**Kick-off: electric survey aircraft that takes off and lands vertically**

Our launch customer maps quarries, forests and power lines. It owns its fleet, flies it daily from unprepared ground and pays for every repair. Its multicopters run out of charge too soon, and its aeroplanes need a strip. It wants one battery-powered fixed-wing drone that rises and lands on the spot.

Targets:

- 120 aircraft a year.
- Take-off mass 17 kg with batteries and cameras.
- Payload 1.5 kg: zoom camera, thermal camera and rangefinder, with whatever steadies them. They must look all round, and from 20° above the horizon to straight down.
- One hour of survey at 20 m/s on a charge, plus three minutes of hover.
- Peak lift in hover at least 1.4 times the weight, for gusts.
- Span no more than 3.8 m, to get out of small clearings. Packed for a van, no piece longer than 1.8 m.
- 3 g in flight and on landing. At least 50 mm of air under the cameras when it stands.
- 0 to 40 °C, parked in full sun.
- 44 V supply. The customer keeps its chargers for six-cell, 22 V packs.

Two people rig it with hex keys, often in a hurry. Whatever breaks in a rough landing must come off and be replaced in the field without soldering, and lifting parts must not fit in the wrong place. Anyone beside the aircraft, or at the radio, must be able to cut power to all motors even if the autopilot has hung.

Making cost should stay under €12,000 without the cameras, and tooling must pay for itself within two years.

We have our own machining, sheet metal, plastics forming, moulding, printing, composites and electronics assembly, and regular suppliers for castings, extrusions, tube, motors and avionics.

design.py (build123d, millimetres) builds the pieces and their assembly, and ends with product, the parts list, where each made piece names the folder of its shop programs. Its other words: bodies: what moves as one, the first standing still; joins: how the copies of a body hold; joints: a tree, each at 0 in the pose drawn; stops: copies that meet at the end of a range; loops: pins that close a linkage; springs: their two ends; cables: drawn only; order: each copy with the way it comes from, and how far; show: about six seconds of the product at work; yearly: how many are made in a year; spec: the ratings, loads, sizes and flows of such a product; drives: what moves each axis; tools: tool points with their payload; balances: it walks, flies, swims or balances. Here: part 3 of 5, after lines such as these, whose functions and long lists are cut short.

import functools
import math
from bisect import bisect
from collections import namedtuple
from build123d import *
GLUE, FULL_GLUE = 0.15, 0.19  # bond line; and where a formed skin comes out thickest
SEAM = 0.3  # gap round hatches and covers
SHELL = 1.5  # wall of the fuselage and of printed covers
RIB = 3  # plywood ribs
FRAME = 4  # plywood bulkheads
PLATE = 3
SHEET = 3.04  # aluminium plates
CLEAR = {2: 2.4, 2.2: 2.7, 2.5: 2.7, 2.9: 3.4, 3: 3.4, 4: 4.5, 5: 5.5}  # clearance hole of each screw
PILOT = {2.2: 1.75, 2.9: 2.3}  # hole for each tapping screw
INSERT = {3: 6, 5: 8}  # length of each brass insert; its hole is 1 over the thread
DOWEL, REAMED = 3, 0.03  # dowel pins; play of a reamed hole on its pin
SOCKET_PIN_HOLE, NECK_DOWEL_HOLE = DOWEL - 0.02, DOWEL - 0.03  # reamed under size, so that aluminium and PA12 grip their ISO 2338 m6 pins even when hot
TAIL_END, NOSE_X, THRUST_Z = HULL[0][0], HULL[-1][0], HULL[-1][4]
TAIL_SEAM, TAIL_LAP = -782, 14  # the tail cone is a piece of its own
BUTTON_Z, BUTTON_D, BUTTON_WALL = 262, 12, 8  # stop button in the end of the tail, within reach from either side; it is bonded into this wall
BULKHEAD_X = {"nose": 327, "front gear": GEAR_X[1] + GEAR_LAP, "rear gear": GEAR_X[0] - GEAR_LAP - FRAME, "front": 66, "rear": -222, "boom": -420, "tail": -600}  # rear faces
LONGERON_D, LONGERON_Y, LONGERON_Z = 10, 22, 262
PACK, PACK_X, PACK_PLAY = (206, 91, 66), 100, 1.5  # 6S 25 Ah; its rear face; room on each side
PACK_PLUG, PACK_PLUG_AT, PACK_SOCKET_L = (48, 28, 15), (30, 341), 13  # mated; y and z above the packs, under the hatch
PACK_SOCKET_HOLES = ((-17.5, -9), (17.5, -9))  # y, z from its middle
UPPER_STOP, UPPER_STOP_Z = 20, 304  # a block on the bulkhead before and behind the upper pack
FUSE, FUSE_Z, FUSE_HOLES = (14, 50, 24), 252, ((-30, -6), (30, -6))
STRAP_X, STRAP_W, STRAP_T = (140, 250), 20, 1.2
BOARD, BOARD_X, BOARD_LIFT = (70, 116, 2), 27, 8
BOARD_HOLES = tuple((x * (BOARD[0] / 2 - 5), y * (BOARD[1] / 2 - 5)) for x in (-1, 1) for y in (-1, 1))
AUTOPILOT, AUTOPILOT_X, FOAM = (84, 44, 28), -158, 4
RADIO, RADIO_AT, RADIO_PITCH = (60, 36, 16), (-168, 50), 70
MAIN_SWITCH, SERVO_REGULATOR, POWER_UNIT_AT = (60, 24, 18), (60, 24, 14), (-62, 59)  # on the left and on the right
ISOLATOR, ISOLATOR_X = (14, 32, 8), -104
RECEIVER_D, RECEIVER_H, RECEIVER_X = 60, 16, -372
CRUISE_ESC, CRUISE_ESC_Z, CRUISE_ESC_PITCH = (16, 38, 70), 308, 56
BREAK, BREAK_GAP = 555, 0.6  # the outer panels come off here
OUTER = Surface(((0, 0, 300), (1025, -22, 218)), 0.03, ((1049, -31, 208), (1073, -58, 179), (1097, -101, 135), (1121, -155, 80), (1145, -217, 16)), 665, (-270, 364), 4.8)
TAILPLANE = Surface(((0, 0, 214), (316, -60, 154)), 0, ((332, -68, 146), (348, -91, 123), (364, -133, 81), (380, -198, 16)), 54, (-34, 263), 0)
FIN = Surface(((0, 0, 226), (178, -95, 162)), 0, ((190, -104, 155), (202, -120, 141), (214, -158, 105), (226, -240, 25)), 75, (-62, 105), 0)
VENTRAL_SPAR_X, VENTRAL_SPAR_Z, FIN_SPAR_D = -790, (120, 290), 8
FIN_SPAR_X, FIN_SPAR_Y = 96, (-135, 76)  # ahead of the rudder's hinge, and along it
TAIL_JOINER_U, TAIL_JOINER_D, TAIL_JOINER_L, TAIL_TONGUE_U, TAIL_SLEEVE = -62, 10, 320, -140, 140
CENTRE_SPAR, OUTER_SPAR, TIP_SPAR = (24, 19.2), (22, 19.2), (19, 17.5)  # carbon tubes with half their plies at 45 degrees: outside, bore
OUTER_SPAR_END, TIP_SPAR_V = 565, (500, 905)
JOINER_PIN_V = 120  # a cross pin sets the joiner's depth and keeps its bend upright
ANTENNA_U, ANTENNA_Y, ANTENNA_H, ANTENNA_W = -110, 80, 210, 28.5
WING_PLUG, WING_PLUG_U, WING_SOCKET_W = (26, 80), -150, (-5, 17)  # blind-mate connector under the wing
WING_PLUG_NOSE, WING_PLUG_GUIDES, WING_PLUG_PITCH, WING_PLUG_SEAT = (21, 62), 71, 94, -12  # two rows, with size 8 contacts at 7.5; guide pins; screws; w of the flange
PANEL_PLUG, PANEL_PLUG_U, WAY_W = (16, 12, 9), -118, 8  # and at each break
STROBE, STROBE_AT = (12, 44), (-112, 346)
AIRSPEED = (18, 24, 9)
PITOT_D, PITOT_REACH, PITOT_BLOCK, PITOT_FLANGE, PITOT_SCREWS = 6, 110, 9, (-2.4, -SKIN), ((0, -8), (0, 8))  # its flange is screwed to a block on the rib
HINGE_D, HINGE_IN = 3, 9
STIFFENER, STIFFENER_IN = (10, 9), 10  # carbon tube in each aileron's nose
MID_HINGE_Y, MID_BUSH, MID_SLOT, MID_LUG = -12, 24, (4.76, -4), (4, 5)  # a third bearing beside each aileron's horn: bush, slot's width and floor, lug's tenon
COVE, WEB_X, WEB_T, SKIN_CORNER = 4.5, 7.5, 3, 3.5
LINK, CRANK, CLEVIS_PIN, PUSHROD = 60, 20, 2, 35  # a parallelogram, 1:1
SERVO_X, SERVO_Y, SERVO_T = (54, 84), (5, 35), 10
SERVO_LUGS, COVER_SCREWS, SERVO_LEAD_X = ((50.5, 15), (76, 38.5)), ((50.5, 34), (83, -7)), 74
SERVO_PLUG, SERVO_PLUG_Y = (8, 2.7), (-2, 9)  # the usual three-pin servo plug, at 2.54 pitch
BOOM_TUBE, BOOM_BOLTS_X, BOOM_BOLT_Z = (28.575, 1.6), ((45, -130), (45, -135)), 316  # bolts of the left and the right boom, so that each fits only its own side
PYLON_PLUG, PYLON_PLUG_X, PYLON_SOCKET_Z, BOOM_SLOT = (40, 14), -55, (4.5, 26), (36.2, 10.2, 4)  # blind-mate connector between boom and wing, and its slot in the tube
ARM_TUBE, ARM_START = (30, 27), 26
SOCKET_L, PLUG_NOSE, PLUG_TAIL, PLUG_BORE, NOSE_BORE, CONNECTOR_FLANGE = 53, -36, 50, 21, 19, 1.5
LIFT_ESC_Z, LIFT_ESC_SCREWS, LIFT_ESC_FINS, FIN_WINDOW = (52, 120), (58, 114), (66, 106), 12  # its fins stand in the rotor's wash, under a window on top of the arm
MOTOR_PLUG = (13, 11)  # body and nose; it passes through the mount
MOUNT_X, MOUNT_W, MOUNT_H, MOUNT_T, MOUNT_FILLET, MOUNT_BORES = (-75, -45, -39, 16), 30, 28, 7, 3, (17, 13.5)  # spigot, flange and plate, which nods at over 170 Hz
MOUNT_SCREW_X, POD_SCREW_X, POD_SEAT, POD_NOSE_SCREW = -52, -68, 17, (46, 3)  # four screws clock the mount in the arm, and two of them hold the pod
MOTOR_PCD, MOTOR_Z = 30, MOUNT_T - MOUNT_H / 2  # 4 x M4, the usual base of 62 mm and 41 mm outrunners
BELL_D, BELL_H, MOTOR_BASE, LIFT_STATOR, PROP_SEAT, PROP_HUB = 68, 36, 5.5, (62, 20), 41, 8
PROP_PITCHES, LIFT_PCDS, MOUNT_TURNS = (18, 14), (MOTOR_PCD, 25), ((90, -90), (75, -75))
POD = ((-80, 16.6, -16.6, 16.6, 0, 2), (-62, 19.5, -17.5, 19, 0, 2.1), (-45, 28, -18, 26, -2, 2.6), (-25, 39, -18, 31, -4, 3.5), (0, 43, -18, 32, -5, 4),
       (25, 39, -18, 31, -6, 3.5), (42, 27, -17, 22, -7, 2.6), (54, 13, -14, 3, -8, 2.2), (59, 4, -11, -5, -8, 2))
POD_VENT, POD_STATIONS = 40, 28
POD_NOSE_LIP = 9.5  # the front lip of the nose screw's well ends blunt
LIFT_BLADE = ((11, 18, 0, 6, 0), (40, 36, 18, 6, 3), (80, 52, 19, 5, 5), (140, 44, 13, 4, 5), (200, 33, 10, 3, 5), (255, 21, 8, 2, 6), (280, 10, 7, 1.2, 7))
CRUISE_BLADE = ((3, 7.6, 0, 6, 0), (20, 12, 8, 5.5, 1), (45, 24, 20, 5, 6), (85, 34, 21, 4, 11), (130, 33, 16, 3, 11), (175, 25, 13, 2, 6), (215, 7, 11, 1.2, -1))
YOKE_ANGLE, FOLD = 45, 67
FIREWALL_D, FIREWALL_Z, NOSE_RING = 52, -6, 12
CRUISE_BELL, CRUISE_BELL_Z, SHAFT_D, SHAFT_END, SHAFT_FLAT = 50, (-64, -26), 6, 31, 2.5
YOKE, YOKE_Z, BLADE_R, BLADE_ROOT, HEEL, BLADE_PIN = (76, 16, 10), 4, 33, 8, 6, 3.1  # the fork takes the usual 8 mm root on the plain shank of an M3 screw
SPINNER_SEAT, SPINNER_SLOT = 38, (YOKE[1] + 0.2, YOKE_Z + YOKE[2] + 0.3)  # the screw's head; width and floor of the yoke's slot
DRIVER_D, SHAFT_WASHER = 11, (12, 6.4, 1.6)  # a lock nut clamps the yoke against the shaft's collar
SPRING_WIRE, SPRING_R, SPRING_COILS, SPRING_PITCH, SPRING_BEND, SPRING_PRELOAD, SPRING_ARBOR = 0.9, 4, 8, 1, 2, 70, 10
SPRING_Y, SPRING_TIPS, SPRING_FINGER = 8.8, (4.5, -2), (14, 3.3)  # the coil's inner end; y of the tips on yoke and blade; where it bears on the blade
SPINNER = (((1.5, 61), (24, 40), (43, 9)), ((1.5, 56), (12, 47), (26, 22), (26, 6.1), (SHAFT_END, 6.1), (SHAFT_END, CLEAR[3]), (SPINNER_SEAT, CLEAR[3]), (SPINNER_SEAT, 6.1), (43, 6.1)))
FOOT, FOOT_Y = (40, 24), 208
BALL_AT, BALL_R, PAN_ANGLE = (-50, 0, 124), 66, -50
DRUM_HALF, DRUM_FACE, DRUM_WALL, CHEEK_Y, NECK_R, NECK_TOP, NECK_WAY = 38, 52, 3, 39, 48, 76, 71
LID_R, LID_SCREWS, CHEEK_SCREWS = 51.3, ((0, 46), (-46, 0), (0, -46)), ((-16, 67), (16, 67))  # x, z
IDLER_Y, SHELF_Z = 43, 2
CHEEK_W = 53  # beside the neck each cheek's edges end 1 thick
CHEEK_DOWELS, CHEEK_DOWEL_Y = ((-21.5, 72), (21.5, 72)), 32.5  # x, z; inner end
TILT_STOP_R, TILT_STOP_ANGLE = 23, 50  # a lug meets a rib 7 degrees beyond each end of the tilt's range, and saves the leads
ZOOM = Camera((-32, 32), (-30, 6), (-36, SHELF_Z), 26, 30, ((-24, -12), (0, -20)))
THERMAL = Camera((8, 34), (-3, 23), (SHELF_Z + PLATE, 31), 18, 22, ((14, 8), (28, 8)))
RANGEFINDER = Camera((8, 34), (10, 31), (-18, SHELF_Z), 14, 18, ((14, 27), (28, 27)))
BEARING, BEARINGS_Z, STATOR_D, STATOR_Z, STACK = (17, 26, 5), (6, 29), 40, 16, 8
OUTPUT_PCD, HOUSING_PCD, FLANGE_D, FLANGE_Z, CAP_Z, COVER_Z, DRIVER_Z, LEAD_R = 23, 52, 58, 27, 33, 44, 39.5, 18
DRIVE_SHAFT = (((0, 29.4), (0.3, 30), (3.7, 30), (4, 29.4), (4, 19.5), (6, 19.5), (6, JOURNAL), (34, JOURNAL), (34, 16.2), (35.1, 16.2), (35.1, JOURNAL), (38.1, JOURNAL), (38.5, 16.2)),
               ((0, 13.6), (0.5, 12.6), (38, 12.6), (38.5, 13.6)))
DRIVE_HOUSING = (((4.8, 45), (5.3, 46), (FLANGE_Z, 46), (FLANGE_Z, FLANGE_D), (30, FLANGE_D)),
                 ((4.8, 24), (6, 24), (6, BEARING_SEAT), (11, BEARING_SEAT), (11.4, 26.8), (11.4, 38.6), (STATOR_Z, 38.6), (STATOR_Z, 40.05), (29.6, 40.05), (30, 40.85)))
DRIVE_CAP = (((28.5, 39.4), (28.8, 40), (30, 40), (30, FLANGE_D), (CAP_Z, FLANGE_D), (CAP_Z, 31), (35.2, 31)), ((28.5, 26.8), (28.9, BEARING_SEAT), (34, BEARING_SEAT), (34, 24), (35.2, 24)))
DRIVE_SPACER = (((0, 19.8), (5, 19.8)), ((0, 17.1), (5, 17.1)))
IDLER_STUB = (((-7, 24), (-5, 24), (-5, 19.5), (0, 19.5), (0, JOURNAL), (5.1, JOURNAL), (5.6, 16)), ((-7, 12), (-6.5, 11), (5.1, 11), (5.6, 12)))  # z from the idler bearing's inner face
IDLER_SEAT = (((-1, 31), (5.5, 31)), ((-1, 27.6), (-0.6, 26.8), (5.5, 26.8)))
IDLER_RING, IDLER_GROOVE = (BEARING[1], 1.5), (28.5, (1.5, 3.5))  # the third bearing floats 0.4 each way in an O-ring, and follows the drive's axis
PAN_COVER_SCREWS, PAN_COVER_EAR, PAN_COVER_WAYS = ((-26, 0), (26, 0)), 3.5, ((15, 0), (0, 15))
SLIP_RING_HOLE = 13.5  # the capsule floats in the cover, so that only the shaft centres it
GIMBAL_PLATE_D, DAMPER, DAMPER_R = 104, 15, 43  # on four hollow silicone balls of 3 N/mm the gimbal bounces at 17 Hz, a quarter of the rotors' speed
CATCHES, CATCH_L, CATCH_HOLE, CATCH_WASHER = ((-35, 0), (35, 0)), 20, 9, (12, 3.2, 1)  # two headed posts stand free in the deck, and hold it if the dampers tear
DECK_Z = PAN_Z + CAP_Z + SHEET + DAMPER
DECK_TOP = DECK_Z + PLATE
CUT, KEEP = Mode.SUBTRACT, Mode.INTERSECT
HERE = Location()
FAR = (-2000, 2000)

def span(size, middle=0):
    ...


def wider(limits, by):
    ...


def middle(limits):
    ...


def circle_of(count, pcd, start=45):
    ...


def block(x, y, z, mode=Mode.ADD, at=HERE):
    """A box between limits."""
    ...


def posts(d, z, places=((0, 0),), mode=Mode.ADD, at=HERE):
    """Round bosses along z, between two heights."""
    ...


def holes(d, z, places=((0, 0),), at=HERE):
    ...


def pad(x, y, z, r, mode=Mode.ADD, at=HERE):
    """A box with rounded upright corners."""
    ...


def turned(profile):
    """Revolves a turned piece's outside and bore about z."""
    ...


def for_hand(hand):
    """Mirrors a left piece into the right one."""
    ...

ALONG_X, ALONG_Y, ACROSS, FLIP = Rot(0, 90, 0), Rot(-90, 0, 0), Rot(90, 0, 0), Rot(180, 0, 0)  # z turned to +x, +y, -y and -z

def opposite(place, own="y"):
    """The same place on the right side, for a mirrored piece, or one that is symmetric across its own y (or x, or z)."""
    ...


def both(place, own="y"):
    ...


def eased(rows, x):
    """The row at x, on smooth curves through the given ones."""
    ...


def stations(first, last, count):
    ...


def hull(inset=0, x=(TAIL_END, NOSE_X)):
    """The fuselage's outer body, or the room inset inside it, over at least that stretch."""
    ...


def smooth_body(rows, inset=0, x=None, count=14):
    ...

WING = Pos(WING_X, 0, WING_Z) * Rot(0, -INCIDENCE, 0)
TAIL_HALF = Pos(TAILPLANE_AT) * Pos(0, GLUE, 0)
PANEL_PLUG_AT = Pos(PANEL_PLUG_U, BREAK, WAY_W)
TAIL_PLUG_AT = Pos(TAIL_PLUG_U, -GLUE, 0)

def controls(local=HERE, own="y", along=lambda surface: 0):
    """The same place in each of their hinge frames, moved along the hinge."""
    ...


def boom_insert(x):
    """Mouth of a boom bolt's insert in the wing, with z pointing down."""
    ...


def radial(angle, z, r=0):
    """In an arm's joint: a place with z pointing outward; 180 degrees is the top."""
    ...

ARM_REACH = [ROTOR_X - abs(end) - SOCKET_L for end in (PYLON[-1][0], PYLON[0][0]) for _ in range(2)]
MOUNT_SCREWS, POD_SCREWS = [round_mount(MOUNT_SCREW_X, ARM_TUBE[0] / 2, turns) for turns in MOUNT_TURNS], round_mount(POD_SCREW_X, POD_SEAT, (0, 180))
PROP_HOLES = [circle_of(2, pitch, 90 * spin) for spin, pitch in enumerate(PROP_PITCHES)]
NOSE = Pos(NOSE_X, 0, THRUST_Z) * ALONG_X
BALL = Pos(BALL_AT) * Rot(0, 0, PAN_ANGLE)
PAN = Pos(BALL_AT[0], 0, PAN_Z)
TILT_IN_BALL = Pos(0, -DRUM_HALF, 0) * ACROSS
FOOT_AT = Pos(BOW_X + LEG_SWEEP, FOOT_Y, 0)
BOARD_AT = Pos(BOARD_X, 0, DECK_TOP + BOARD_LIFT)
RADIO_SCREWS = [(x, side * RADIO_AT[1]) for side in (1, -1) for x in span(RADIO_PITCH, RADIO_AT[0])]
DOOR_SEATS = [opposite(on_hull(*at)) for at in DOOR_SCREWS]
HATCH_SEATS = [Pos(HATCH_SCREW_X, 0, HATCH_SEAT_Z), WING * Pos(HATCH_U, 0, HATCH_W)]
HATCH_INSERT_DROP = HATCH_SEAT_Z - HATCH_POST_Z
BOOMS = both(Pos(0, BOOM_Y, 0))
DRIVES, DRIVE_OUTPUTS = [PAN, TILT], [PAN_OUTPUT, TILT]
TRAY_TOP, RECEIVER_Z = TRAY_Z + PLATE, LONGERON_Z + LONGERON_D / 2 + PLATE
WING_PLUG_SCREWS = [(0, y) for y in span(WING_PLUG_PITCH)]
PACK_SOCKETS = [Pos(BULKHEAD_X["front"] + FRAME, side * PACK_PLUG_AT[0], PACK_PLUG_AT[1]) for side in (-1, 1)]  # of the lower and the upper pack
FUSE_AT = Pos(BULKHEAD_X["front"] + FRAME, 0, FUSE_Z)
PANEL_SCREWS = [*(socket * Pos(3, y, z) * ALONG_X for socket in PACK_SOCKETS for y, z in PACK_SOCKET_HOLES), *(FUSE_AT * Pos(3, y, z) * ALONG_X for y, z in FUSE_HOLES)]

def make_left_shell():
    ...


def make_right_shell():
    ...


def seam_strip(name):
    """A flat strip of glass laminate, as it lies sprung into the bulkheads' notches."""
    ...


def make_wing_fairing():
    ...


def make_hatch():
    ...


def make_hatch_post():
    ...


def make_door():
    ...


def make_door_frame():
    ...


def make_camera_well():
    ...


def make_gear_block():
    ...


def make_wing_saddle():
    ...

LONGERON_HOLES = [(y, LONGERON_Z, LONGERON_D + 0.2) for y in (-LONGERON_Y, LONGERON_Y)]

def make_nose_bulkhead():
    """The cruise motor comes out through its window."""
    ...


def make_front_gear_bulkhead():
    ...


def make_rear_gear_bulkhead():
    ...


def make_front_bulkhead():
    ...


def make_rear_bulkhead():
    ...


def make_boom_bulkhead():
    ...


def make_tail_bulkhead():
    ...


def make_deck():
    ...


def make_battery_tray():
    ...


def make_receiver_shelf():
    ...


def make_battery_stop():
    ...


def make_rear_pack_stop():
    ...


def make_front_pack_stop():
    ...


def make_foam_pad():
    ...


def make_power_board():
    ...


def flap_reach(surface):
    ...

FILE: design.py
def pod_half(side):
    x, seat = POD_NOSE_SCREW
    with BuildPart() as hollow:
        add(smooth_body(POD, SHELL, (POD[1][0] + 4, POD[-2][0] - 3), POD_STATIONS))
        holes(8.5, FAR, [(x, 0)])
        block((x, POD[-1][0]), span(6), FAR, CUT)  # a web ties the screw's boss to the nose
    with BuildPart() as pod:
        add(smooth_body(POD, count=POD_STATIONS))
        add(hollow.part, mode=CUT)
        holes(ARM_TUBE[0] + 0.2, (POD[0][0] - 1, POD[1][0] + 6), at=ALONG_X)
        holes(BELL_D + 3, (0, 50))
        holes(POD_VENT, (-30, MOTOR_Z))
        block(FAR, FAR, (0, 50) if side > 0 else (-50, 0), KEEP)
        holes(CLEAR[3], (-4, 0), at=POD_SCREWS[side < 0])
        holes(6.2, (0, 5), at=POD_SCREWS[side < 0])
        holes(CLEAR[2.9] if side > 0 else PILOT[2.9], (-8, seat), [(x, 0)])
        if side > 0:
            holes(6.2, (seat, 30), [(x, 0)])
            block((x, POD[-1][0]), span(6.2), (POD_NOSE_LIP, 30), CUT)
    return pod.part


def make_pod_top():
    return pod_half(1)


def make_pod_bottom():
    return pod_half(-1)


def lift_motor_base(spin):
    with BuildPart() as base:
        posts(BELL_D - 10, (0, MOTOR_BASE))
        holes(16, (0, MOTOR_BASE), circle_of(4, BELL_D - 12, 22.5 + 45 / 2))
        posts(24, (0, BELL_H - 4))
        holes(4, (0, MOTOR_BASE), circle_of(4, LIFT_PCDS[spin]))
        holes(10.1, (0, BELL_H))
    return base.part


def make_lift_motor_stator():
    mid = BELL_H / 2 + 1
    with BuildPart() as stator:
        posts(LIFT_STATOR[0], span(LIFT_STATOR[1], mid))
        posts(LIFT_STATOR[0] - 4, span(LIFT_STATOR[1] + 5, mid))  # the coils stand out above and below
        holes(24, (0, BELL_H))
        with Locations((0, 0, mid)), PolarLocations(LIFT_STATOR[0] * 0.42, 12):
            Box(18, 2.5, BELL_H, mode=CUT)
    return stator.part


def lift_motor_bell(spin):
    with BuildPart() as bell:
        posts(BELL_D, (7, BELL_H))
        chamfer(bell.edges().group_by(Axis.Z)[-1], 1.5)
        holes(LIFT_STATOR[0] + 0.8, (7, BELL_H - 3))
        with BuildSketch(Plane.XY.offset(BELL_H)):
            with PolarLocations(22, 6, 30):
                RectangleRounded(14, 13, 4)
        extrude(amount=-3, mode=CUT)
        posts(26, (BELL_H - 3, PROP_SEAT))
        posts(10, (0.5, BELL_H))
        posts(6, (PROP_SEAT, PROP_SEAT + 5))
        holes(3, (PROP_SEAT - 7, PROP_SEAT), PROP_HOLES[spin])
    return bell.part


def blade(rows):
    """A blade along x that pushes toward +z as it turns clockwise, seen from there."""
    rows = [eased(rows, r) for r in stations(rows[0][0], rows[-1][0], 12)]
    tilt = lambda angle: (0, math.cos(math.radians(angle)), -math.sin(math.radians(angle)))
    return Solid.make_loft([Wire([Edge.make_ellipse(chord / 2, thick / 2, Plane((r, 0, rise), tilt(pitch), (1, 0, 0)))]) for r, chord, pitch, thick, rise in rows])


def lift_propeller(hand):
    with BuildPart() as propeller:
        posts(32, span(PROP_HUB))
        with PolarLocations(0, 2):
            add(blade(LIFT_BLADE))
        holes(6.05, span(PROP_HUB))
        holes(CLEAR[3], span(PROP_HUB), PROP_HOLES[hand < 0])
        for_hand(hand)
    return propeller.part


def make_anticlockwise_propeller():
    return lift_propeller(-1)


def make_clockwise_propeller():
    return lift_propeller(1)


def make_propeller_plate():
    with BuildPart() as plate:
        posts(28, (0, SHEET))
        holes(CLEAR[3], (0, SHEET), PROP_HOLES[0] + PROP_HOLES[1])  # serves both hands
    return plate.part


def connector_nose(face):
    """The keyed nose of a circular plug, below its face."""
    with BuildPart() as nose:
        posts(14, (face - 7, face))
        chamfer(nose.edges().group_by(Axis.Z)[0], 0.8)
        block((5.2, 8), span(2.6), FAR, CUT)
    return nose.part


def make_lift_controller():
    """Slides in from the motor's end and plugs into the socket on the arm plug."""
    with BuildPart() as controller:
        posts(ARM_TUBE[1] - 0.1, LIFT_ESC_Z)
        chamfer(controller.edges().filter_by(GeomType.CIRCLE), 0.5)
        block((3, 20), FAR, wider(LIFT_ESC_Z, -8), CUT)
        for y in (-4.5, -1.5, 1.5, 4.5):
            block((-20, -7), span(2, y), LIFT_ESC_FINS, CUT)
        for z in LIFT_ESC_SCREWS:
            holes(3, (7.5, 20), at=radial(180, z))
        add(connector_nose(LIFT_ESC_Z[0]))
        holes(MOTOR_PLUG[1], (LIFT_ESC_Z[1] - 6, LIFT_ESC_Z[1]))
        block((MOTOR_PLUG[1] / 2 - 1, MOTOR_PLUG[1] / 2 + 1), span(2), (LIFT_ESC_Z[1] - 6, LIFT_ESC_Z[1]))  # key
    return controller.part


def make_motor_plug():
    with BuildPart() as plug:
        posts(MOTOR_PLUG[1] + 0.06, (-5.5, 0))
        chamfer(plug.edges().group_by(Axis.Z)[0], 0.5)
        block((MOTOR_PLUG[1] / 2 - 1.2, 10), span(2.4), FAR, CUT)
        posts(MOTOR_PLUG[0], (0, 10))
    return plug.part


def make_boom_connector():
    with BuildPart() as connector:
        posts(PLUG_BORE - 0.1, (-12, 0))
        posts(PLUG_BORE + 3, (0, CONNECTOR_FLANGE))
        holes(14.4, (CONNECTOR_FLANGE - 8, CONNECTOR_FLANGE))
        block((5.5, 7.4), span(2), (CONNECTOR_FLANGE - 8, CONNECTOR_FLANGE))  # key
    return connector.part


def make_arm_connector():
    with BuildPart() as connector:
        posts(NOSE_BORE - 0.1, (0, 11))
        posts(NOSE_BORE + 3, (-CONNECTOR_FLANGE, 0))
        add(connector_nose(-CONNECTOR_FLANGE))
    return connector.part


def make_pylon_plug():
    with BuildPart() as plug:
        block(span(PYLON_PLUG[0] - 8), span(PYLON_PLUG[1] - 6), (0, 12))
        chamfer(plug.edges().group_by(Axis.Z)[-1], 1)
        block(span(3, 6), (2.6, 5), FAR, CUT)
        block(span(PYLON_PLUG[0]), span(PYLON_PLUG[1]), (0, CONNECTOR_FLANGE))
        pad(span(BOOM_SLOT[0] - 0.2), span(BOOM_SLOT[1] - 0.2), (-5, 0), BOOM_SLOT[2])
    return plug.part


def make_pylon_socket():
    with BuildPart() as socket:
        block(span(PYLON_PLUG[0]), span(PYLON_PLUG[1]), PYLON_SOCKET_Z)
        block(span(PYLON_PLUG[0] - 7), span(PYLON_PLUG[1] - 5), (0, 13), CUT)
        block(span(2, 6), (3.1, 5), (PYLON_SOCKET_Z[0], 13))  # key
    return socket.part


# ================================================================ cruise drive

def make_nose_ring():
    with BuildPart() as ring:
        add(hull(SHELL + GLUE, (NOSE_X - NOSE_RING, NOSE_X)))
        block((NOSE_X - NOSE_RING, NOSE_X - 0.2), FAR, FAR, KEEP)
        holes(FIREWALL_D + 0.2, (-NOSE_RING, FIREWALL_Z + SHEET), at=NOSE)
        holes(FIREWALL_D - 8, (-NOSE_RING, 1), at=NOSE)
    return ring.part


def make_firewall():
    with BuildPart() as wall:
        posts(FIREWALL_D, (0, SHEET))
        holes(12, (0, SHEET))
        holes(CLEAR[4], (0, SHEET), circle_of(4, MOTOR_PCD))
    return wall.part


def make_cruise_motor_stator():
    with BuildPart() as stator:
        posts(38, (CRUISE_BELL_Z[1] + 1, FIREWALL_Z))
        posts(14, (CRUISE_BELL_Z[0] + 6, FIREWALL_Z))
        posts(41, (CRUISE_BELL_Z[0] + 6, CRUISE_BELL_Z[1] - 2))
        with Locations((0, 0, middle(CRUISE_BELL_Z))), PolarLocations(17, 12):
            Box(10, 2, 36, mode=CUT)
        holes(4, (FIREWALL_Z - 7, FIREWALL_Z), circle_of(4, MOTOR_PCD))
        holes(SHAFT_D + 0.1, FAR)
    return stator.part


def make_cruise_motor_bell():
    with BuildPart() as bell:
        posts(CRUISE_BELL, CRUISE_BELL_Z)
        chamfer(bell.edges().group_by(Axis.Z)[0], 2)
        holes(42, (CRUISE_BELL_Z[0] + 5.8, CRUISE_BELL_Z[1]))
        holes(9, (CRUISE_BELL_Z[0], CRUISE_BELL_Z[0] + 6), circle_of(6, 28))
        posts(SHAFT_D, (CRUISE_BELL_Z[0], SHAFT_END))
        posts(DRIVER_D, (FIREWALL_Z + 0.5, YOKE_Z))
        block(span(8), (SHAFT_FLAT, 4), (YOKE_Z + 1, YOKE_Z + YOKE[2] - 1), CUT)
        holes(3, (SHAFT_END - 11, SHAFT_END))
    return bell.part


FORK = (BLADE_R - HEEL, BLADE_ROOT + 0.2, 1.7)  # floor, width, corner


def make_yoke():
    z = (YOKE_Z, YOKE_Z + YOKE[2])
    with BuildPart() as yoke:
        pad(span(YOKE[0]), span(YOKE[1]), z, 2)
        for x in ((FORK[0], 50), (-50, -FORK[0])):
            pad(x, span(FORK[1]), z, FORK[2], CUT)
        holes(SHAFT_D, z)
        holes(BLADE_PIN, span(YOKE[1]), [(x, middle(z)) for x in span(2 * BLADE_R)], ACROSS)
        holes(4, (-YOKE[1] / 2, 0), [(0, middle(z))], ACROSS)
    return yoke.part


def make_spinner():
    (first, waist, last), bore = SPINNER
    with BuildPart() as spinner:
        with BuildSketch(Plane.XZ):
            with BuildLine():
                ThreePointArc(*[(d / 2, z) for z, d in (first, waist, last)])
                Polyline(*[(d / 2, z) for z, d in (first, *bore, last)])
            make_face()
        revolve(axis=Axis.Z)
        block(FAR, span(SPINNER_SLOT[0]), (0, SPINNER_SLOT[1]), CUT)
    return spinner.part


def make_folding_blade():
    """Drawn open. One heel meets the fork's floor when it is open, the other when it is folded."""
    folded = Vector(-HEEL, -3.5).rotate(Axis.Z, FOLD)
    with BuildPart() as folding:
        posts(9, span(BLADE_ROOT), at=ACROSS)
        with BuildSketch(Plane.XZ):
            Polygon((-HEEL, 3.5), (-3, -1), (folded.X, folded.Y), (3.5, -2), (1, 4), align=None)
        extrude(amount=2.3, both=True)
        add(blade(CRUISE_BLADE))
        holes(BLADE_PIN, span(BLADE_ROOT), at=ACROSS)
    return folding.part


SPRING_HOOK = (YOKE[2] + SPRING_WIRE) / 2  # one leg hooks over the yoke's front face, the other over the blade's root
SPRING_LEG = math.sqrt(math.hypot(*SPRING_FINGER) ** 2 - SPRING_R ** 2)
SPRING_WRAP = 360 * SPRING_COILS + 90 - FOLD + math.degrees(math.atan2(SPRING_FINGER[1], SPRING_FINGER[0]) + math.atan2(SPRING_R, SPRING_LEG))
SPRING_L = SPRING_PITCH * SPRING_WRAP / 360


def make_blade_spring():
    """As it sits with the blade folded; opening winds it tighter."""
    coil = Edge.make_helix(SPRING_PITCH, SPRING_L, SPRING_R).moved(Location(Plane((0, SPRING_Y + SPRING_L, 0), (-1, 0, 0), (0, -1, 0))))
    knees = [coil @ end + Vector((coil % end).X, 0, (coil % end).Z) * leg for end, leg in enumerate((-SPRING_HOOK, SPRING_LEG))]
    with BuildPart() as spring:
        with BuildLine():
            add(coil)
            for end, knee in enumerate(knees):
                FilletPolyline(coil @ end, knee, (knee.X, SPRING_TIPS[end], knee.Z), radius=SPRING_BEND)
        with BuildSketch(Plane((knees[0].X, SPRING_TIPS[0], knees[0].Z), z_dir=(0, 1, 0))):
            Circle(SPRING_WIRE / 2)
        sweep()
    return spring.part


def make_cruise_controller():
    with BuildPart() as controller:
        block((0, CRUISE_ESC[0]), span(CRUISE_ESC[1]), span(CRUISE_ESC[2]))
        with Locations((CRUISE_ESC[0], 0, 0)), GridLocations(0, 5, 1, 7):
            Box(8, 2.5, CRUISE_ESC[2] - 16, mode=CUT)  # cooling fins
        holes(3, (0, 7), [(z, 0) for z in span(CRUISE_ESC_PITCH)], ALONG_X)
    return controller.part


# ================================================================ camera gimbal

HOUSING_HOLES = circle_of(4, HOUSING_PCD)
HOUSING_WAY = (0, HOUSING_PCD / 2)  # the tilt drive's cable passes the flange here


def make_drive_shaft():
    with BuildPart() as shaft:
        turned(DRIVE_SHAFT)
        holes(3, (0, 4), circle_of(4, OUTPUT_PCD))
    return shaft.part


def make_drive_housing():
    with BuildPart() as housing:
        turned(DRIVE_HOUSING)
        holes(CLEAR[2.5], (FLANGE_Z, CAP_Z), [*HOUSING_HOLES, HOUSING_WAY])
    return housing.part


def make_drive_cap():
    with BuildPart() as cap:
        turned(DRIVE_CAP)
        holes(CLEAR[2.5], (FLANGE_Z, CAP_Z), [*HOUSING_HOLES, HOUSING_WAY, (LEAD_R - 0.5, 0)])
    return cap.part


def make_drive_spacer():
    with BuildPart() as spacer:
        turned(DRIVE_SPACER)
    return spacer.part


def make_idler_stub():
    with BuildPart() as stub:
        turned(IDLER_STUB)
    return stub.part


def make_idler_seat():
    with BuildPart() as seat:
        turned(IDLER_SEAT)
        holes(*IDLER_GROOVE)
    return seat.part


def ring(outside, bore, z):
    with BuildPart() as piece:
        posts(outside, z)
        holes(bore, z)
    return piece.part


def make_gimbal_stator():
    with BuildPart() as stator:
        posts(STATOR_D, (0, STACK))
        posts(STATOR_D - 3, (-3.6, STACK + 3.6))  # end windings
        holes(25.5, (0, STACK))
        holes(27, (-4, 0))
        holes(27, (STACK, STACK + 4))
        with Locations((0, 0, STACK / 2)), PolarLocations(12.75, 12):
            Box(2.4, 1.2, STACK, mode=CUT)
    return stator.part


def make_gimbal_driver():
    with BuildPart() as driver:
        posts(40, (DRIVER_Z, DRIVER_Z + 1.6))
        holes(14, FAR)
        block((-14, -9), span(5), (DRIVER_Z - 0.8, DRIVER_Z))  # reads the encoder ring
    return driver.part

def drive_cover(outside):
    posts(outside, (CAP_Z, COVER_Z))
    holes(40.6, (CAP_Z, DRIVER_Z + 1.6))
    holes(36, (CAP_Z, COVER_Z - 1.5))


def make_pan_cover():
    with BuildPart() as cover:
        pad(span(62), span(9), (CAP_Z + SHEET, CAP_Z + SHEET + PAN_COVER_EAR), 4)
        drive_cover(44)
        block(FAR, FAR, (CAP_Z, CAP_Z + SEAM), CUT)
        holes(SLIP_RING_HOLE, FAR)
        holes(4, FAR, PAN_COVER_WAYS)
        holes(CLEAR[2.5], FAR, PAN_COVER_SCREWS)
    return cover.part


def make_tilt_cover():
    with BuildPart() as cover:
        drive_cover(FLANGE_D)
        fillet(cover.edges().group_by(Axis.Z)[-1], 2)
        holes(CLEAR[2.2], FAR, HOUSING_HOLES)
        holes(7, (CAP_Z + 2, COVER_Z), circle_of(4, HOUSING_PCD + 1))
        block(span(4), (18, HOUSING_WAY[1] + 1.5), (CAP_Z, DRIVER_Z + 2), CUT)
    return cover.part


def make_slip_ring_stator():
    with BuildPart() as stator:
        posts(12.4, (24, COVER_Z))
        posts(22, (COVER_Z, COVER_Z + 2))
        holes(6.1, (24, 40))
    return stator.part


def make_slip_ring_rotor():
    with BuildPart() as rotor:
        posts(12.5, (19, 23.8))
        posts(6, (23.8, 39.8))
    return rotor.part


def make_gimbal_plate():
    with BuildPart() as plate:
        posts(GIMBAL_PLATE_D, (0, SHEET))
        holes(44.4, (0, SHEET))
        holes(16, (0, SHEET), circle_of(2, 78, 90))
        holes(3, (0, SHEET), CATCHES)
        holes(2.5, (0, SHEET), [*HOUSING_HOLES, *PAN_COVER_SCREWS])
        holes(CLEAR[4], (0, SHEET), circle_of(4, 2 * DAMPER_R))
    return plate.part


def make_damper():
    """A hollow ball between two end plates; its inside stays undrawn."""
    with BuildPart() as damper:
        with Locations((0, 0, DAMPER / 2)):
            Sphere(DAMPER / 2 + 1.5)
        block(FAR, FAR, (0, DAMPER), KEEP)
        for z in ((0, 1.5), (DAMPER - 1.5, DAMPER)):
            posts(DAMPER, z)
        posts(4, (-10, 0))
        holes(4, (DAMPER - 5.5, DAMPER))
    return damper.part


def flange_pilot(at):
    """A rim that centres a piece on a drive shaft's flange."""
    d = DRIVE_SHAFT[0][1][1]
    with BuildPart() as rim:
        turned((((0, d + 5), (2.5, d + 5)), ((0, d + 0.15), (2, d + 0.15), (2.5, d + 1.15))))
    return rim.part.moved(at)


NECK_SEAT, CHEEK_SEAT = NECK_TOP - 4.5, CHEEK_Y + 3


def make_neck():
    with BuildPart() as neck:
        posts(2 * NECK_R, (55, NECK_TOP))
        block(FAR, span(2 * CHEEK_Y), FAR, KEEP)
        Sphere(BALL_R + 1, rotation=(0, 90, 0), mode=CUT)
        for side in (1, -1):
            pad(sorted((23 * side, 39 * side)), span(40), (65, NECK_TOP), 4, CUT)
        holes(13, FAR)
        holes(5.5, FAR, [(0, NECK_WAY)], ACROSS)
        holes(CLEAR[3], FAR, circle_of(4, OUTPUT_PCD))
        holes(6.2, (50, NECK_SEAT), circle_of(4, OUTPUT_PCD))
        for y in ((-CHEEK_Y, -CHEEK_Y + 12), (CHEEK_Y - 12, CHEEK_Y)):
            holes(PILOT[2.9], y, CHEEK_SCREWS, ACROSS)
            holes(NECK_DOWEL_HOLE, y, CHEEK_DOWELS, ACROSS)
        add(flange_pilot(Pos(0, 0, NECK_TOP)))
    return neck.part


def cheek():
    """One side of the fork, on +y: a hollow cap of the ball that runs up into the neck."""
    posts(2 * NECK_R, (30, NECK_TOP))
    block(span(CHEEK_W), FAR, FAR, KEEP)
    Sphere(BALL_R, rotation=(0, 0, -90))
    block(FAR, (CHEEK_Y, 100), FAR, KEEP)
    Sphere(BALL_R - 2, rotation=(0, 0, -90), mode=CUT)
    block(span(8), (CHEEK_Y, CHEEK_Y + 5), (40, NECK_WAY + 3), CUT)  # cable way
    holes(CLEAR[2.9], (CHEEK_Y, 60), [(x, -z) for x, z in CHEEK_SCREWS], ALONG_Y)
    holes(6.2, (CHEEK_SEAT, 60), [(x, -z) for x, z in CHEEK_SCREWS], ALONG_Y)
    holes(DOWEL + REAMED, (CHEEK_Y, 60), [(x, -z) for x, z in CHEEK_DOWELS], ALONG_Y)


def make_idler_cheek():
    with BuildPart() as side:
        cheek()
        (first, d), (last, _) = IDLER_SEAT[0]
        posts(d + 5, (IDLER_Y + first, BALL_R - 3), at=ALONG_Y)
        block(span(2 * TILT_STOP_R + 8), (CHEEK_Y + 2, BALL_R - 7), span(3))  # the tilt's stops
        holes(d + 2 * GLUE, (CHEEK_Y, IDLER_Y + last), at=ALONG_Y)
        holes(BEARING[1] - 3, (CHEEK_Y, BALL_R - 5), at=ALONG_Y)
        block(span(7), (IDLER_Y + BEARING[2] + 2, BALL_R - 7), (0, 18), CUT)
    return side.part


def make_motor_cheek():
    drive = opposite(TILT_IN_BALL * Rot(0, 0, 180))
    with BuildPart() as side:
        cheek()
        posts(FLANGE_D, (CHEEK_Y - DRUM_HALF, FLANGE_Z), at=drive)
        holes(46.3, (0, 40), at=drive)
        holes(FLANGE_D + 0.4, (FLANGE_Z, 40), at=drive)
        holes(PILOT[2.2], (FLANGE_Z - 10, FLANGE_Z), HOUSING_HOLES, drive)
        holes(CLEAR[2.5], (0, FLANGE_Z), [HOUSING_WAY], drive)
        block(span(5), (CHEEK_Y, CHEEK_Y + 11), (20, 34), CUT)
        for_hand(-1)
    return side.part


CAMERAS = (ZOOM, THERMAL, RANGEFINDER)
GLASS = 1.5


def line_of_sight(camera):
    return Pos(0, middle(camera.y), middle(camera.z)) * ALONG_X


def make_drum():
    with BuildPart() as room:
        Sphere(BALL_R - 2, rotation=(90, 0, 0))
        block((-100, DRUM_FACE - DRUM_WALL), (DRUM_WALL - DRUM_HALF, DRUM_HALF - DRUM_WALL), FAR, KEEP)
        for x, z in LID_SCREWS:
            pad(span(8 + abs(x) / 2, x * 1.25), span(8 + abs(z) / 2, z * 1.25), (-DRUM_HALF, 10 - DRUM_HALF + DRUM_WALL), 3.5, CUT, ACROSS)
    with BuildPart() as drum:
        Sphere(BALL_R, rotation=(90, 0, 180))
        block((-100, DRUM_FACE), span(2 * DRUM_HALF), FAR, KEEP)
        add(room.part, mode=CUT)
        add(lid_disc(0.1), mode=CUT)
        add(flange_pilot(TILT_IN_BALL))
        holes(PILOT[2.2], (-DRUM_HALF, 11 - DRUM_HALF), LID_SCREWS, ACROSS)
        holes(CLEAR[3], (-5, 1), circle_of(4, OUTPUT_PCD), TILT_IN_BALL)
        for camera in CAMERAS:
            holes(camera.window - 3, (40, DRUM_FACE), at=line_of_sight(camera))
            holes(camera.window + 0.2, (DRUM_FACE - GLASS, DRUM_FACE), at=line_of_sight(camera))
    return drum.part


def lid_disc(play=0):
    with BuildPart() as disc:
        posts(2 * (LID_R + play), (DRUM_HALF - DRUM_WALL, DRUM_HALF), at=ALONG_Y)
        block((DRUM_FACE - DRUM_WALL - 0.2 + play, 100), FAR, FAR, CUT)  # a flat clocks it
    return disc.part


def make_drum_lid():
    """Carries the three sensors on its shelf, the idler bearing's stub and the tilt's stop lug."""
    with BuildPart() as lid:
        add(lid_disc())
        posts(7, (DRUM_HALF, DRUM_HALF + 7), circle_of(1, 2 * TILT_STOP_R, TILT_STOP_ANGLE), at=ALONG_Y)
        block((-37, 37), (-31, DRUM_HALF - 1), (SHELF_Z, SHELF_Z + PLATE))
        floor, d = IDLER_STUB[0][0]
        holes(d + 2 * GLUE, (IDLER_Y + floor, DRUM_HALF), at=ALONG_Y)
        holes(11, (DRUM_HALF - DRUM_WALL - 3, 60), at=ALONG_Y)
        holes(CLEAR[2.2], span(2 * DRUM_HALF), LID_SCREWS, ACROSS)
        holes(CLEAR[2], (SHELF_Z, SHELF_Z + PLATE), [place for camera in CAMERAS for place in camera.screws])
        pad((-9, 3), (10, 17), (SHELF_Z, SHELF_Z + PLATE), 3, CUT)
    return lid.part


def shelf_side(camera):
    return 1 if camera.z[0] > SHELF_Z else -1


def camera_block(camera):
    face = camera.z[0] if shelf_side(camera) > 0 else camera.z[1]
    with BuildPart() as unit:
        block(camera.x, camera.y, camera.z)
        chamfer(unit.edges().filter_by(Axis.X), 1)
        posts(camera.lens, (camera.x[1], camera.x[1] + 8), at=line_of_sight(camera))
        holes(2, (face, face + 4.5 * shelf_side(camera)), camera.screws)
    return unit.part


def camera_screws(camera):
    return [BALL * Pos(x, y, SHELF_Z) * (FLIP if shelf_side(camera) > 0 else Pos(0, 0, PLATE)) for x, y in camera.screws]


def glass(camera):
    with BuildPart() as pane:
        posts(camera.window, (DRUM_FACE - GLASS, DRUM_FACE))
    return pane.part


def make_gimbal_controller():
    with BuildPart() as controller:
        block((-36, -13), (9, 32), (SHELF_Z - 9, SHELF_Z))
    return controller.part


# ================================================================ bought units and standard parts

def make_servo_case():
    with BuildPart() as case:
        pad(SERVO_X, span(SERVO_T), SERVO_Y, 1.5, at=ALONG_Y)
        posts(7.6, (-1, 1), SERVO_LUGS)
        holes(CLEAR[2.2] - 0.3, (-1, 1), SERVO_LUGS)
        holes(5.1, (SERVO_Y[0], SERVO_Y[0] + 6), [(LINK, 0)], ALONG_Y)
        block(span(SERVO_PLUG[0] - 0.06, SERVO_LEAD_X), SERVO_PLUG_Y, span(SERVO_PLUG[1] - 0.06), CUT)
        block(span(1, SERVO_LEAD_X + SERVO_PLUG[0] / 2), (SERVO_Y[0], SERVO_PLUG_Y[1]), span(0.8))  # key
    return case.part


def make_servo_plug():
    with BuildPart() as plug:
        block(span(SERVO_PLUG[0], SERVO_LEAD_X), SERVO_PLUG_Y, span(SERVO_PLUG[1]))
        chamfer(plug.edges().group_by(Axis.Y)[-1], 0.3)
        block(span(1.2, SERVO_LEAD_X + SERVO_PLUG[0] / 2), FAR, span(1), CUT)
    return plug.part


def make_servo_arm():
    """The output shaft with its arm, which points along x."""
    with BuildPart() as arm:
        with BuildSketch(Plane.XZ):
            Circle(4.5)
            with Locations((CRANK, 0)):
                Circle(3.2)
            Polygon((0, 4.5), (0, -4.5), (CRANK, -3.2), (CRANK, 3.2), align=None)
            with Locations((CRANK, 0)):
                Circle(CLEVIS_PIN / 2 + 0.03, mode=CUT)
        extrude(amount=1.5, both=True)
        posts(8, (0, SERVO_Y[0] - 0.2), at=ALONG_Y)
        posts(5, (0, SERVO_Y[0] + 5.8), at=ALONG_Y)
    return arm.part


CLEVIS_THREAD = (11, 20)


def make_clevis():
    with BuildPart() as clevis:
        pad((-3, CLEVIS_THREAD[0]), span(5.6), span(6), 2, at=ALONG_Y)
        posts(5, (9.5, CLEVIS_THREAD[1]), at=ALONG_X)
        block((-4, 8.5), span(3.3), FAR, CUT)
        holes(CLEVIS_PIN, span(6), at=ALONG_Y)
        holes(2.5, CLEVIS_THREAD, at=ALONG_X)
    return clevis.part


def make_pack():
    with BuildPart() as pack:
        pad((0, PACK[2]), span(PACK[1]), (0, PACK[0]), 4, at=Pos(0, 0, PACK[2]) * ALONG_X)
    return pack.part


def make_strap():
    height = (-PLATE, 2 * PACK[2])
    with BuildPart() as strap:
        pad(wider(span(PACK[1]), STRAP_T), wider(height, STRAP_T), span(STRAP_W), STRAP_T + 0.1, at=Location(Plane.YZ))
        block(FAR, span(PACK[1]), height, CUT)
    return strap.part


def make_autopilot():
    with BuildPart() as autopilot:
        pad(span(AUTOPILOT[0]), span(AUTOPILOT[1]), (0, 15), 4)
        pad(span(38), span(38), (15, AUTOPILOT[2]), 3)
        with Locations((0, 0, 15)), GridLocations(62, 12, 2, 3):
            Box(12, 7, 4, mode=CUT)  # keyed sockets
    return autopilot.part


def finned_unit(size):
    """A radio, the main switch or the servo regulator."""
    with BuildPart() as unit:
        pad(span(RADIO_PITCH + 9), span(size[1]), (0, 2), 4)
        block(span(size[0]), span(size[1]), (2, size[2]))
        with Locations((0, 0, size[2])), GridLocations(0, 5, 1, size[1] // 6):
            Box(size[0] - 12, 2.5, 6, mode=CUT)  # cooling fins
        holes(CLEAR[3], (0, 2), [(x, 0) for x in span(RADIO_PITCH)])
    return unit.part


def make_pack_isolator():
    with BuildPart() as isolator:
        pad(span(ISOLATOR[0]), span(ISOLATOR[1]), (0, ISOLATOR[2]), 1.5)
        with Locations((0, 0, ISOLATOR[2])), GridLocations(0, 10, 1, 3):
            Box(4, 7, 4, mode=CUT)  # keyed sockets
    return isolator.part


def make_receiver():
    with BuildPart() as receiver:
        posts(RECEIVER_D, (0, RECEIVER_H))
        fillet(receiver.edges().group_by(Axis.Z)[-1], 4)
    return receiver.part


def make_arming_button():
    with BuildPart() as button:
        posts(BUTTON_D + 2, (0, 1.5))
        posts(BUTTON_D - 3, (1.5, 1.8))
        posts(BUTTON_D, (-12, 0))
        posts(BUTTON_D - 2, (-18, 0))
    return button.part


def flange_holes(places):
    holes(CLEAR[3], (0, 3), [(-z, y) for y, z in places], ALONG_X)


def pack_plug_nose(mode, tight=0):
    block((4, PACK_SOCKET_L), span(PACK_PLUG[1] - 3 + tight), span(PACK_PLUG[2] - 3 + tight), mode)


def make_battery_socket():
    with BuildPart() as socket:
        block((0, 3), span(PACK_PLUG[1] + 14), (-13, PACK_PLUG[2] / 2))
        block((0, PACK_SOCKET_L), span(PACK_PLUG[1]), span(PACK_PLUG[2]))
        pack_plug_nose(CUT)
        block((4, PACK_SOCKET_L), (3, 6), (4, 6))  # key
        flange_holes(PACK_SOCKET_HOLES)
    return socket.part


def make_battery_plug():
    with BuildPart() as plug:
        pack_plug_nose(Mode.ADD, 0.06)
        chamfer(plug.edges().group_by(Axis.X)[0], 0.8)
        block((4, PACK_SOCKET_L), (2.8, 6.2), (3.8, 7), CUT)
        block((PACK_SOCKET_L, PACK_PLUG[0]), span(PACK_PLUG[1]), span(PACK_PLUG[2]))
    return plug.part


def make_main_fuse():
    with BuildPart() as holder:
        block((0, 3), span(FUSE[1] + 20), span(FUSE[2]))
        pad(span(FUSE[2]), span(FUSE[1]), (0, FUSE[0]), 3, at=ALONG_X)
        flange_holes(FUSE_HOLES)
    return holder.part


def make_wing_socket():
    with BuildPart() as socket:
        block(span(WING_PLUG[0]), span(WING_PLUG[1]), WING_SOCKET_W)
        block(span(WING_PLUG_NOSE[0] + 0.6), span(WING_PLUG_NOSE[1] + 0.6), (WING_SOCKET_W[0], 3), CUT)
        block((9, 12), (10, 13), (WING_SOCKET_W[0], 3))  # key
        holes(4.1, (WING_SOCKET_W[0], 10), [(0, y) for y in span(WING_PLUG_GUIDES)])
    return socket.part


def make_wing_plug():
    """Its body floats 1 each way in the flange, and the guide pins lead it home."""
    with BuildPart() as plug:
        block(span(WING_PLUG_NOSE[0]), span(WING_PLUG_NOSE[1]), (WING_PLUG_SEAT, 2))
        chamfer(plug.edges().group_by(Axis.Z)[-1], 0.8)
        block((8.7, 12), (9.7, 13.3), FAR, CUT)
        posts(4, (WING_PLUG_SEAT, 8), [(0, y) for y in span(WING_PLUG_GUIDES)])
        chamfer(plug.edges().group_by(Axis.Z)[-1], 1.4)
        block(span(WING_PLUG[0]), span(WING_PLUG[1]), (-20, WING_PLUG_SEAT))
        pad(span(WING_PLUG[0]), span(WING_PLUG_PITCH + 10), (WING_PLUG_SEAT, WING_PLUG_SEAT + 2), 3)
        holes(CLEAR[3], FAR, WING_PLUG_SCREWS)
    return plug.part


def make_panel_socket():
    with BuildPart() as socket:
        block(span(PANEL_PLUG[0]), (-PANEL_PLUG[1], 0), span(PANEL_PLUG[2]))
        block(span(PANEL_PLUG[0] - 3), (-6, 0), span(PANEL_PLUG[2] - 3), CUT)
    return socket.part


def make_panel_plug():
    with BuildPart() as plug:
        block(span(PANEL_PLUG[0] - 3.6), (-5, 1), span(PANEL_PLUG[2] - 3.6))
        chamfer(plug.edges().group_by(Axis.Y)[0], 0.6)
        block(span(PANEL_PLUG[0]), (1, PANEL_PLUG[1]), span(PANEL_PLUG[2]))
    return plug.part


def make_strobe():
    with BuildPart() as strobe:
        pad(span(STROBE[0]), span(STROBE[1]), (-3.5, 0.1), 4)
        fillet(strobe.edges().group_by(Axis.Z)[0], 2)
        pad(span(STROBE[0] + 6), span(STROBE[1] + 6), (0.1, 6), 3)
    return strobe.part


def make_pitot_block():
    with BuildPart() as seat:
        pad(span(AIRSPEED[0]), span(AIRSPEED[1]), (0.1, PITOT_BLOCK), 2)
        holes(PITOT_D + 0.2, FAR)
        holes(PILOT[2.9], FAR, PITOT_SCREWS)
    return seat.part


def make_airspeed_sensor():
    with BuildPart() as sensor:
        pad(span(AIRSPEED[0]), span(AIRSPEED[1]), (PITOT_BLOCK, PITOT_BLOCK + AIRSPEED[2]), 2)
        holes(PITOT_D, (PITOT_BLOCK, PITOT_BLOCK + 7))  # O-ring port
    return sensor.part


def make_pitot():
    with BuildPart() as pitot:
        with BuildLine(Plane.XZ):
            FilletPolyline((0, PITOT_BLOCK + 6), (0, -30), (PITOT_REACH, -30), radius=15)
        with BuildSketch(Plane.XY.offset(PITOT_BLOCK + 6)):
            Circle(PITOT_D / 2)
            Circle(1, mode=CUT)
        sweep()
        pad(span(AIRSPEED[0] - 4), span(AIRSPEED[1]), PITOT_FLANGE, 5)
        holes(2, PITOT_FLANGE)
        holes(3, PITOT_FLANGE, PITOT_SCREWS)
    return pitot.part


def make_antenna_jack():
    """SMA, 1/4-36."""
    with BuildPart() as jack:
        posts(8, (-16, -3))
        posts(6.35, (-3, 6))
    return jack.part


def make_antenna():
    with BuildPart() as antenna:
        with BuildSketch(Plane.XZ):
            Polygon((0, 0), (5.5, 0), (5.5, 30), (4.5, 36), (3, ANTENNA_H), (0, ANTENNA_H), align=None)
        revolve(axis=Axis.Z)
        fillet(antenna.edges().group_by(Axis.Z)[-1], 2.5)
        holes(6.35, (0, 6))
    return antenna.part


def tube(size, length):
    """A bought carbon tube along z."""
    return ring(*size, (0, length))


def outer_spar():
    with BuildPart() as spar:
        add(tube(OUTER_SPAR, OUTER_SPAR_END))
        holes(DOWEL, span(OUTER_SPAR[0] + 2), at=Pos(0, 0, JOINER_PIN_V) * ALONG_X)
    return spar.part


def rod(d, length):
    with BuildPart() as pin:
        posts(d, (0, length))
        chamfer(pin.edges().filter_by(GeomType.CIRCLE), d / 10)
    return pin.part


def stud(d, length):
    """A set screw or a threaded rod."""
    with BuildPart() as thread:
        posts(d, (-length, 0))
    return thread.part


def screw(d, length, head):
    """head: diameter, height, edge radius, and the key's size."""
    with BuildPart() as fastener:
        posts(head[0], (0, head[1]))
        fillet(fastener.edges().group_by(Axis.Z)[-1], head[2])
        posts(d, (-length, 0))
        with BuildSketch(Plane.XY.offset(head[1])):
            RegularPolygon(head[3] / 2, 6, major_radius=False)
        extrude(amount=-0.55 * head[1], mode=CUT)
    return fastener.part


def cap_screw(d, length):
    return screw(d, length, {2: (3.8, 2, 0.2, 1.5), 2.5: (4.5, 2.5, 0.25, 2), 3: (5.5, 3, 0.3, 2.5), 4: (7, 4, 0.4, 3), 5: (8.5, 5, 0.5, 4)}[d])


def button_screw(d, length):
    return screw(d, length, {3: (5.7, 1.65, 1.4, 2), 4: (7.6, 2.2, 1.85, 2.5), 5: (9.5, 2.75, 2.3, 3)}[d])


def tapping_screw(d, length):
    return screw(d, length, {2.2: (4.2, 1.8, 0.8, 1.5), 2.9: (5.5, 2.4, 1, 2)}[d])


def insert(d):
    return ring(d + 1, d, (-INSERT[d], 0))


def washer(outside, bore, thickness):
    return ring(outside, bore, (0, thickness))


def nut(d, flats, height):
    with BuildPart() as hexagon:
        with BuildSketch():
            RegularPolygon(flats / 2, 6, major_radius=False)
            Circle(d / 2, mode=CUT)
        extrude(amount=height)
    return hexagon.part


def make_yoke_nut():
    with BuildPart() as lock_nut:
        add(nut(SHAFT_D, 10, 5.2))
        add(ring(9, SHAFT_D, (5.2, 7)))
    return lock_nut.part


def make_retaining_ring():
    with BuildPart() as clip:
        add(ring(19.5, 16.2, (34, 35)))
        block((0, 12), span(1.5), FAR, CUT)
    return clip.part


def bearing_rings():
    return ring(19.9, BEARING[0], (0, BEARING[2])), ring(BEARING[1], 20, (0, BEARING[2]))


# ================================================================ assembly

LONGERON_L = BULKHEAD_X["rear"] + FRAME - TAIL_SEAM - 1
ARM_L = [reach + MOUNT_X[1] - ARM_START for reach in ARM_REACH]
ARM_NAMES = ("Front left arm", "Front right arm", "Rear left arm", "Rear right arm")
HINGE_L = [surface.notch[1] - surface.notch[0] + 2 * HINGE_IN for surface in (OUTER, TAILPLANE, FIN)]
STIFFENER_Y = {"Aileron stiffener": (MID_HINGE_Y + MID_BUSH / 2 + 0.5, flap_reach(OUTER)[1] - STIFFENER_IN), "Inner aileron stiffener": (flap_reach(OUTER)[0] + STIFFENER_IN, MID_HINGE_Y - MID_BUSH / 2 - 0.5)}
# Bought carbon tubes: outside and bore, length
CARBON = {"Longeron": ((LONGERON_D, 8), LONGERON_L), "Centre spar": (CENTRE_SPAR, 2 * BREAK), "Outer spar": (OUTER_SPAR, OUTER_SPAR_END), "Tip spar": (TIP_SPAR, TIP_SPAR_V[1] - TIP_SPAR_V[0]),
          "Tail joiner": ((TAIL_JOINER_D, 8), TAIL_JOINER_L), "Fin spar": ((FIN_SPAR_D, 6), FIN_SPAR_Y[1] - FIN_SPAR_Y[0]), "Ventral spar": ((FIN_SPAR_D, 6), VENTRAL_SPAR_Z[1] - VENTRAL_SPAR_Z[0]),
          **{name: (ARM_TUBE, length) for name, length in zip(ARM_NAMES, ARM_L)}, **{name: (STIFFENER, round(y[1] - y[0])) for name, y in STIFFENER_Y.items()},
          "Aileron hinge rod": ((HINGE_D, 1.5), HINGE_L[0]), "Elevator hinge rod": ((HINGE_D, 1.5), HINGE_L[1]), "Rudder hinge rod": ((HINGE_D, 1.5), HINGE_L[2])}


def copies(piece, places):
    return [place * piece for place in places]


def pattern(places, points, z=0, turn=HERE):
    """Each point of a hole pattern on each place."""
    return [place * Pos(x, y, z) * turn for x, y in points for place in places]


def raised(places, z):
    return [place * Pos(0, 0, z) for place in places]


def carbon(name):
    return tube(*CARBON[name])


def rib_places(left, right, v):
    return [left * Pos(0, v, 0), right * Pos(0, -v - RIB, 0)]


if __name__ == "__main__":
    inner_ring, outer_ring = bearing_rings()
    lock_nut = nut(3, 5.5, 4)
    flap_places = controls(own="z", along=lambda surface: middle(flap_reach(surface)))
    web_places = controls(Pos(WEB_X + WEB_T / 2, 0, 0), "x")
    hinge_rod_places = controls(ALONG_Y, along=lambda surface: surface.notch[0] - HINGE_IN)
    cap_places = controls(HERE, "z", lambda surface: flap_reach(surface)[1]) + controls(FLIP, "z", lambda surface: flap_reach(surface)[0])
    drive_bearings = [place * Pos(0, 0, z) for z in BEARINGS_Z for place in DRIVES]
    boom_inserts = [both(boom_insert(bolts[n]))[k] for n in range(2) for k, bolts in enumerate(BOOM_BOLTS_X)]
    boom_seats = [boom * Pos(bolts[n], 0, BOOM_BOLT_Z) * FLIP for n in range(2) for boom, bolts in zip(BOOMS, BOOM_BOLTS_X)]
    root_plugs = both(WING * PANEL_PLUG_AT, "z") + both(TAIL_HALF * TAIL_PLUG_AT, "z")
    catches = pattern([PAN], CATCHES, CAP_Z + SHEET + CATCH_L)
    short_pin, circular_socket = rod(DOWEL, 6), make_boom_connector()
    feet = [FOOT_AT, Pos(0, -2 * FOOT_Y, 0) * FOOT_AT * Rot(0, 0, 180)]
    assembly = Compound(children=[
        HERE * make_left_shell(),  # Left shell-1
        HERE * make_right_shell(),  # Right shell-1
        HERE * seam_strip("Rear keel strip"),  # Rear keel strip-1
        HERE * seam_strip("Middle keel strip"),  # Middle keel strip-1
        HERE * seam_strip("Front keel strip"),  # Front keel strip-1
        HERE * seam_strip("Rear spine strip"),  # Rear spine strip-1
        HERE * seam_strip("Front spine strip"),  # Front spine strip-1
        HERE * make_wing_fairing(),  # Wing fairing-1
        HERE * make_hatch(),  # Hatch-1
        HERE * make_hatch_post(),  # Hatch post-1
        *[seat * button_screw(3, 12) for seat in HATCH_SEATS],  # Hatch screw
        *[seat * Pos(0, 0, -HATCH_INSERT_DROP) * insert(3) for seat in HATCH_SEATS],  # Hatch insert
        HERE * make_door(),  # Door-1
        HERE * make_door_frame(),  # Door frame-1
        *[seat * button_screw(3, 8) for seat in DOOR_SEATS],  # Door screw
        *[seat * Pos(0, 0, -2.5) * insert(3) for seat in DOOR_SEATS],  # Door insert
        HERE * make_camera_well(),  # Camera well-1
        HERE * make_gear_block(),  # Gear block-1
        HERE * make_wing_saddle(),  # Wing saddle-1
        HERE * make_nose_bulkhead(),  # Nose bulkhead-1
        HERE * make_front_gear_bulkhead(),  # Front gear bulkhead-1
        HERE * make_rear_gear_bulkhead(),  # Rear gear bulkhead-1
        HERE * make_front_bulkhead(),  # Front bulkhead-1
        HERE * make_rear_bulkhead(),  # Rear bulkhead-1
        HERE * make_boom_bulkhead(),  # Boom bulkhead-1
        HERE * make_tail_bulkhead(),  # Tail bulkhead-1
        *[Pos(TAIL_SEAM + 1, y, z) * ALONG_X * carbon("Longeron") for y, z, _ in LONGERON_HOLES],  # Longeron
        HERE * make_deck(),  # Deck-1
        HERE * make_battery_tray(),  # Battery tray-1
        HERE * make_receiver_shelf(),  # Receiver shelf-1
        *copies(make_battery_stop(), [Pos(PACK_X - PACK_PLAY, 0, TRAY_TOP), Pos(PACK_X + PACK[0] + PACK_PLAY, 0, TRAY_TOP) * Rot(0, 0, 180)]),  # Battery stop
        Pos(BULKHEAD_X["front"] + FRAME, 0, UPPER_STOP_Z) * ALONG_X * make_rear_pack_stop(),  # Rear pack stop-1
        Pos(BULKHEAD_X["nose"], 0, UPPER_STOP_Z) * ALONG_X * FLIP * make_front_pack_stop(),  # Front pack stop-1
        *copies(make_pack(), [Pos(PACK_X, 0, TRAY_TOP + k * PACK[2]) for k in range(2)]),  # Battery
        *copies(make_strap(), [Pos(x, 0, TRAY_TOP) for x in STRAP_X]),  # Battery strap
        *copies(make_battery_socket(), PACK_SOCKETS),  # Battery socket
        *copies(make_battery_plug(), PACK_SOCKETS),  # Battery plug
        FUSE_AT * make_main_fuse(),  # Main fuse-1
        *copies(cap_screw(3, 12), PANEL_SCREWS),  # Bulkhead screw
        *copies(lock_nut, [place * Pos(0, 0, -3 - FRAME) * FLIP for place in PANEL_SCREWS]),  # Bulkhead nut
        BOARD_AT * make_power_board(),  # Power board-1
        *copies(ring(6, 3.2, (-BOARD_LIFT, 0)), pattern([BOARD_AT], BOARD_HOLES)),  # Board spacer
        *copies(cap_screw(3, 18), pattern([BOARD_AT], BOARD_HOLES, BOARD[2])),  # Board screw
        *copies(lock_nut, pattern([BOARD_AT], BOARD_HOLES, -BOARD_LIFT - PLATE, FLIP)),  # Board nut
        Pos(AUTOPILOT_X, 0, DECK_TOP) * make_foam_pad(),  # Foam pad-1
        Pos(AUTOPILOT_X, 0, DECK_TOP + FOAM) * make_autopilot(),  # Autopilot-1
        Pos(*RADIO_AT, DECK_TOP) * finned_unit(RADIO),  # Command radio-1
        Pos(RADIO_AT[0], -RADIO_AT[1], DECK_TOP) * finned_unit(RADIO),  # Video radio-1
        *copies(cap_screw(3, 10), pattern([HERE], RADIO_SCREWS, DECK_TOP + 2)),  # Radio screw
        *copies(lock_nut, pattern([HERE], RADIO_SCREWS, DECK_Z, FLIP)),  # Radio nut
        Pos(*POWER_UNIT_AT, DECK_TOP) * finned_unit(MAIN_SWITCH),  # Main switch-1
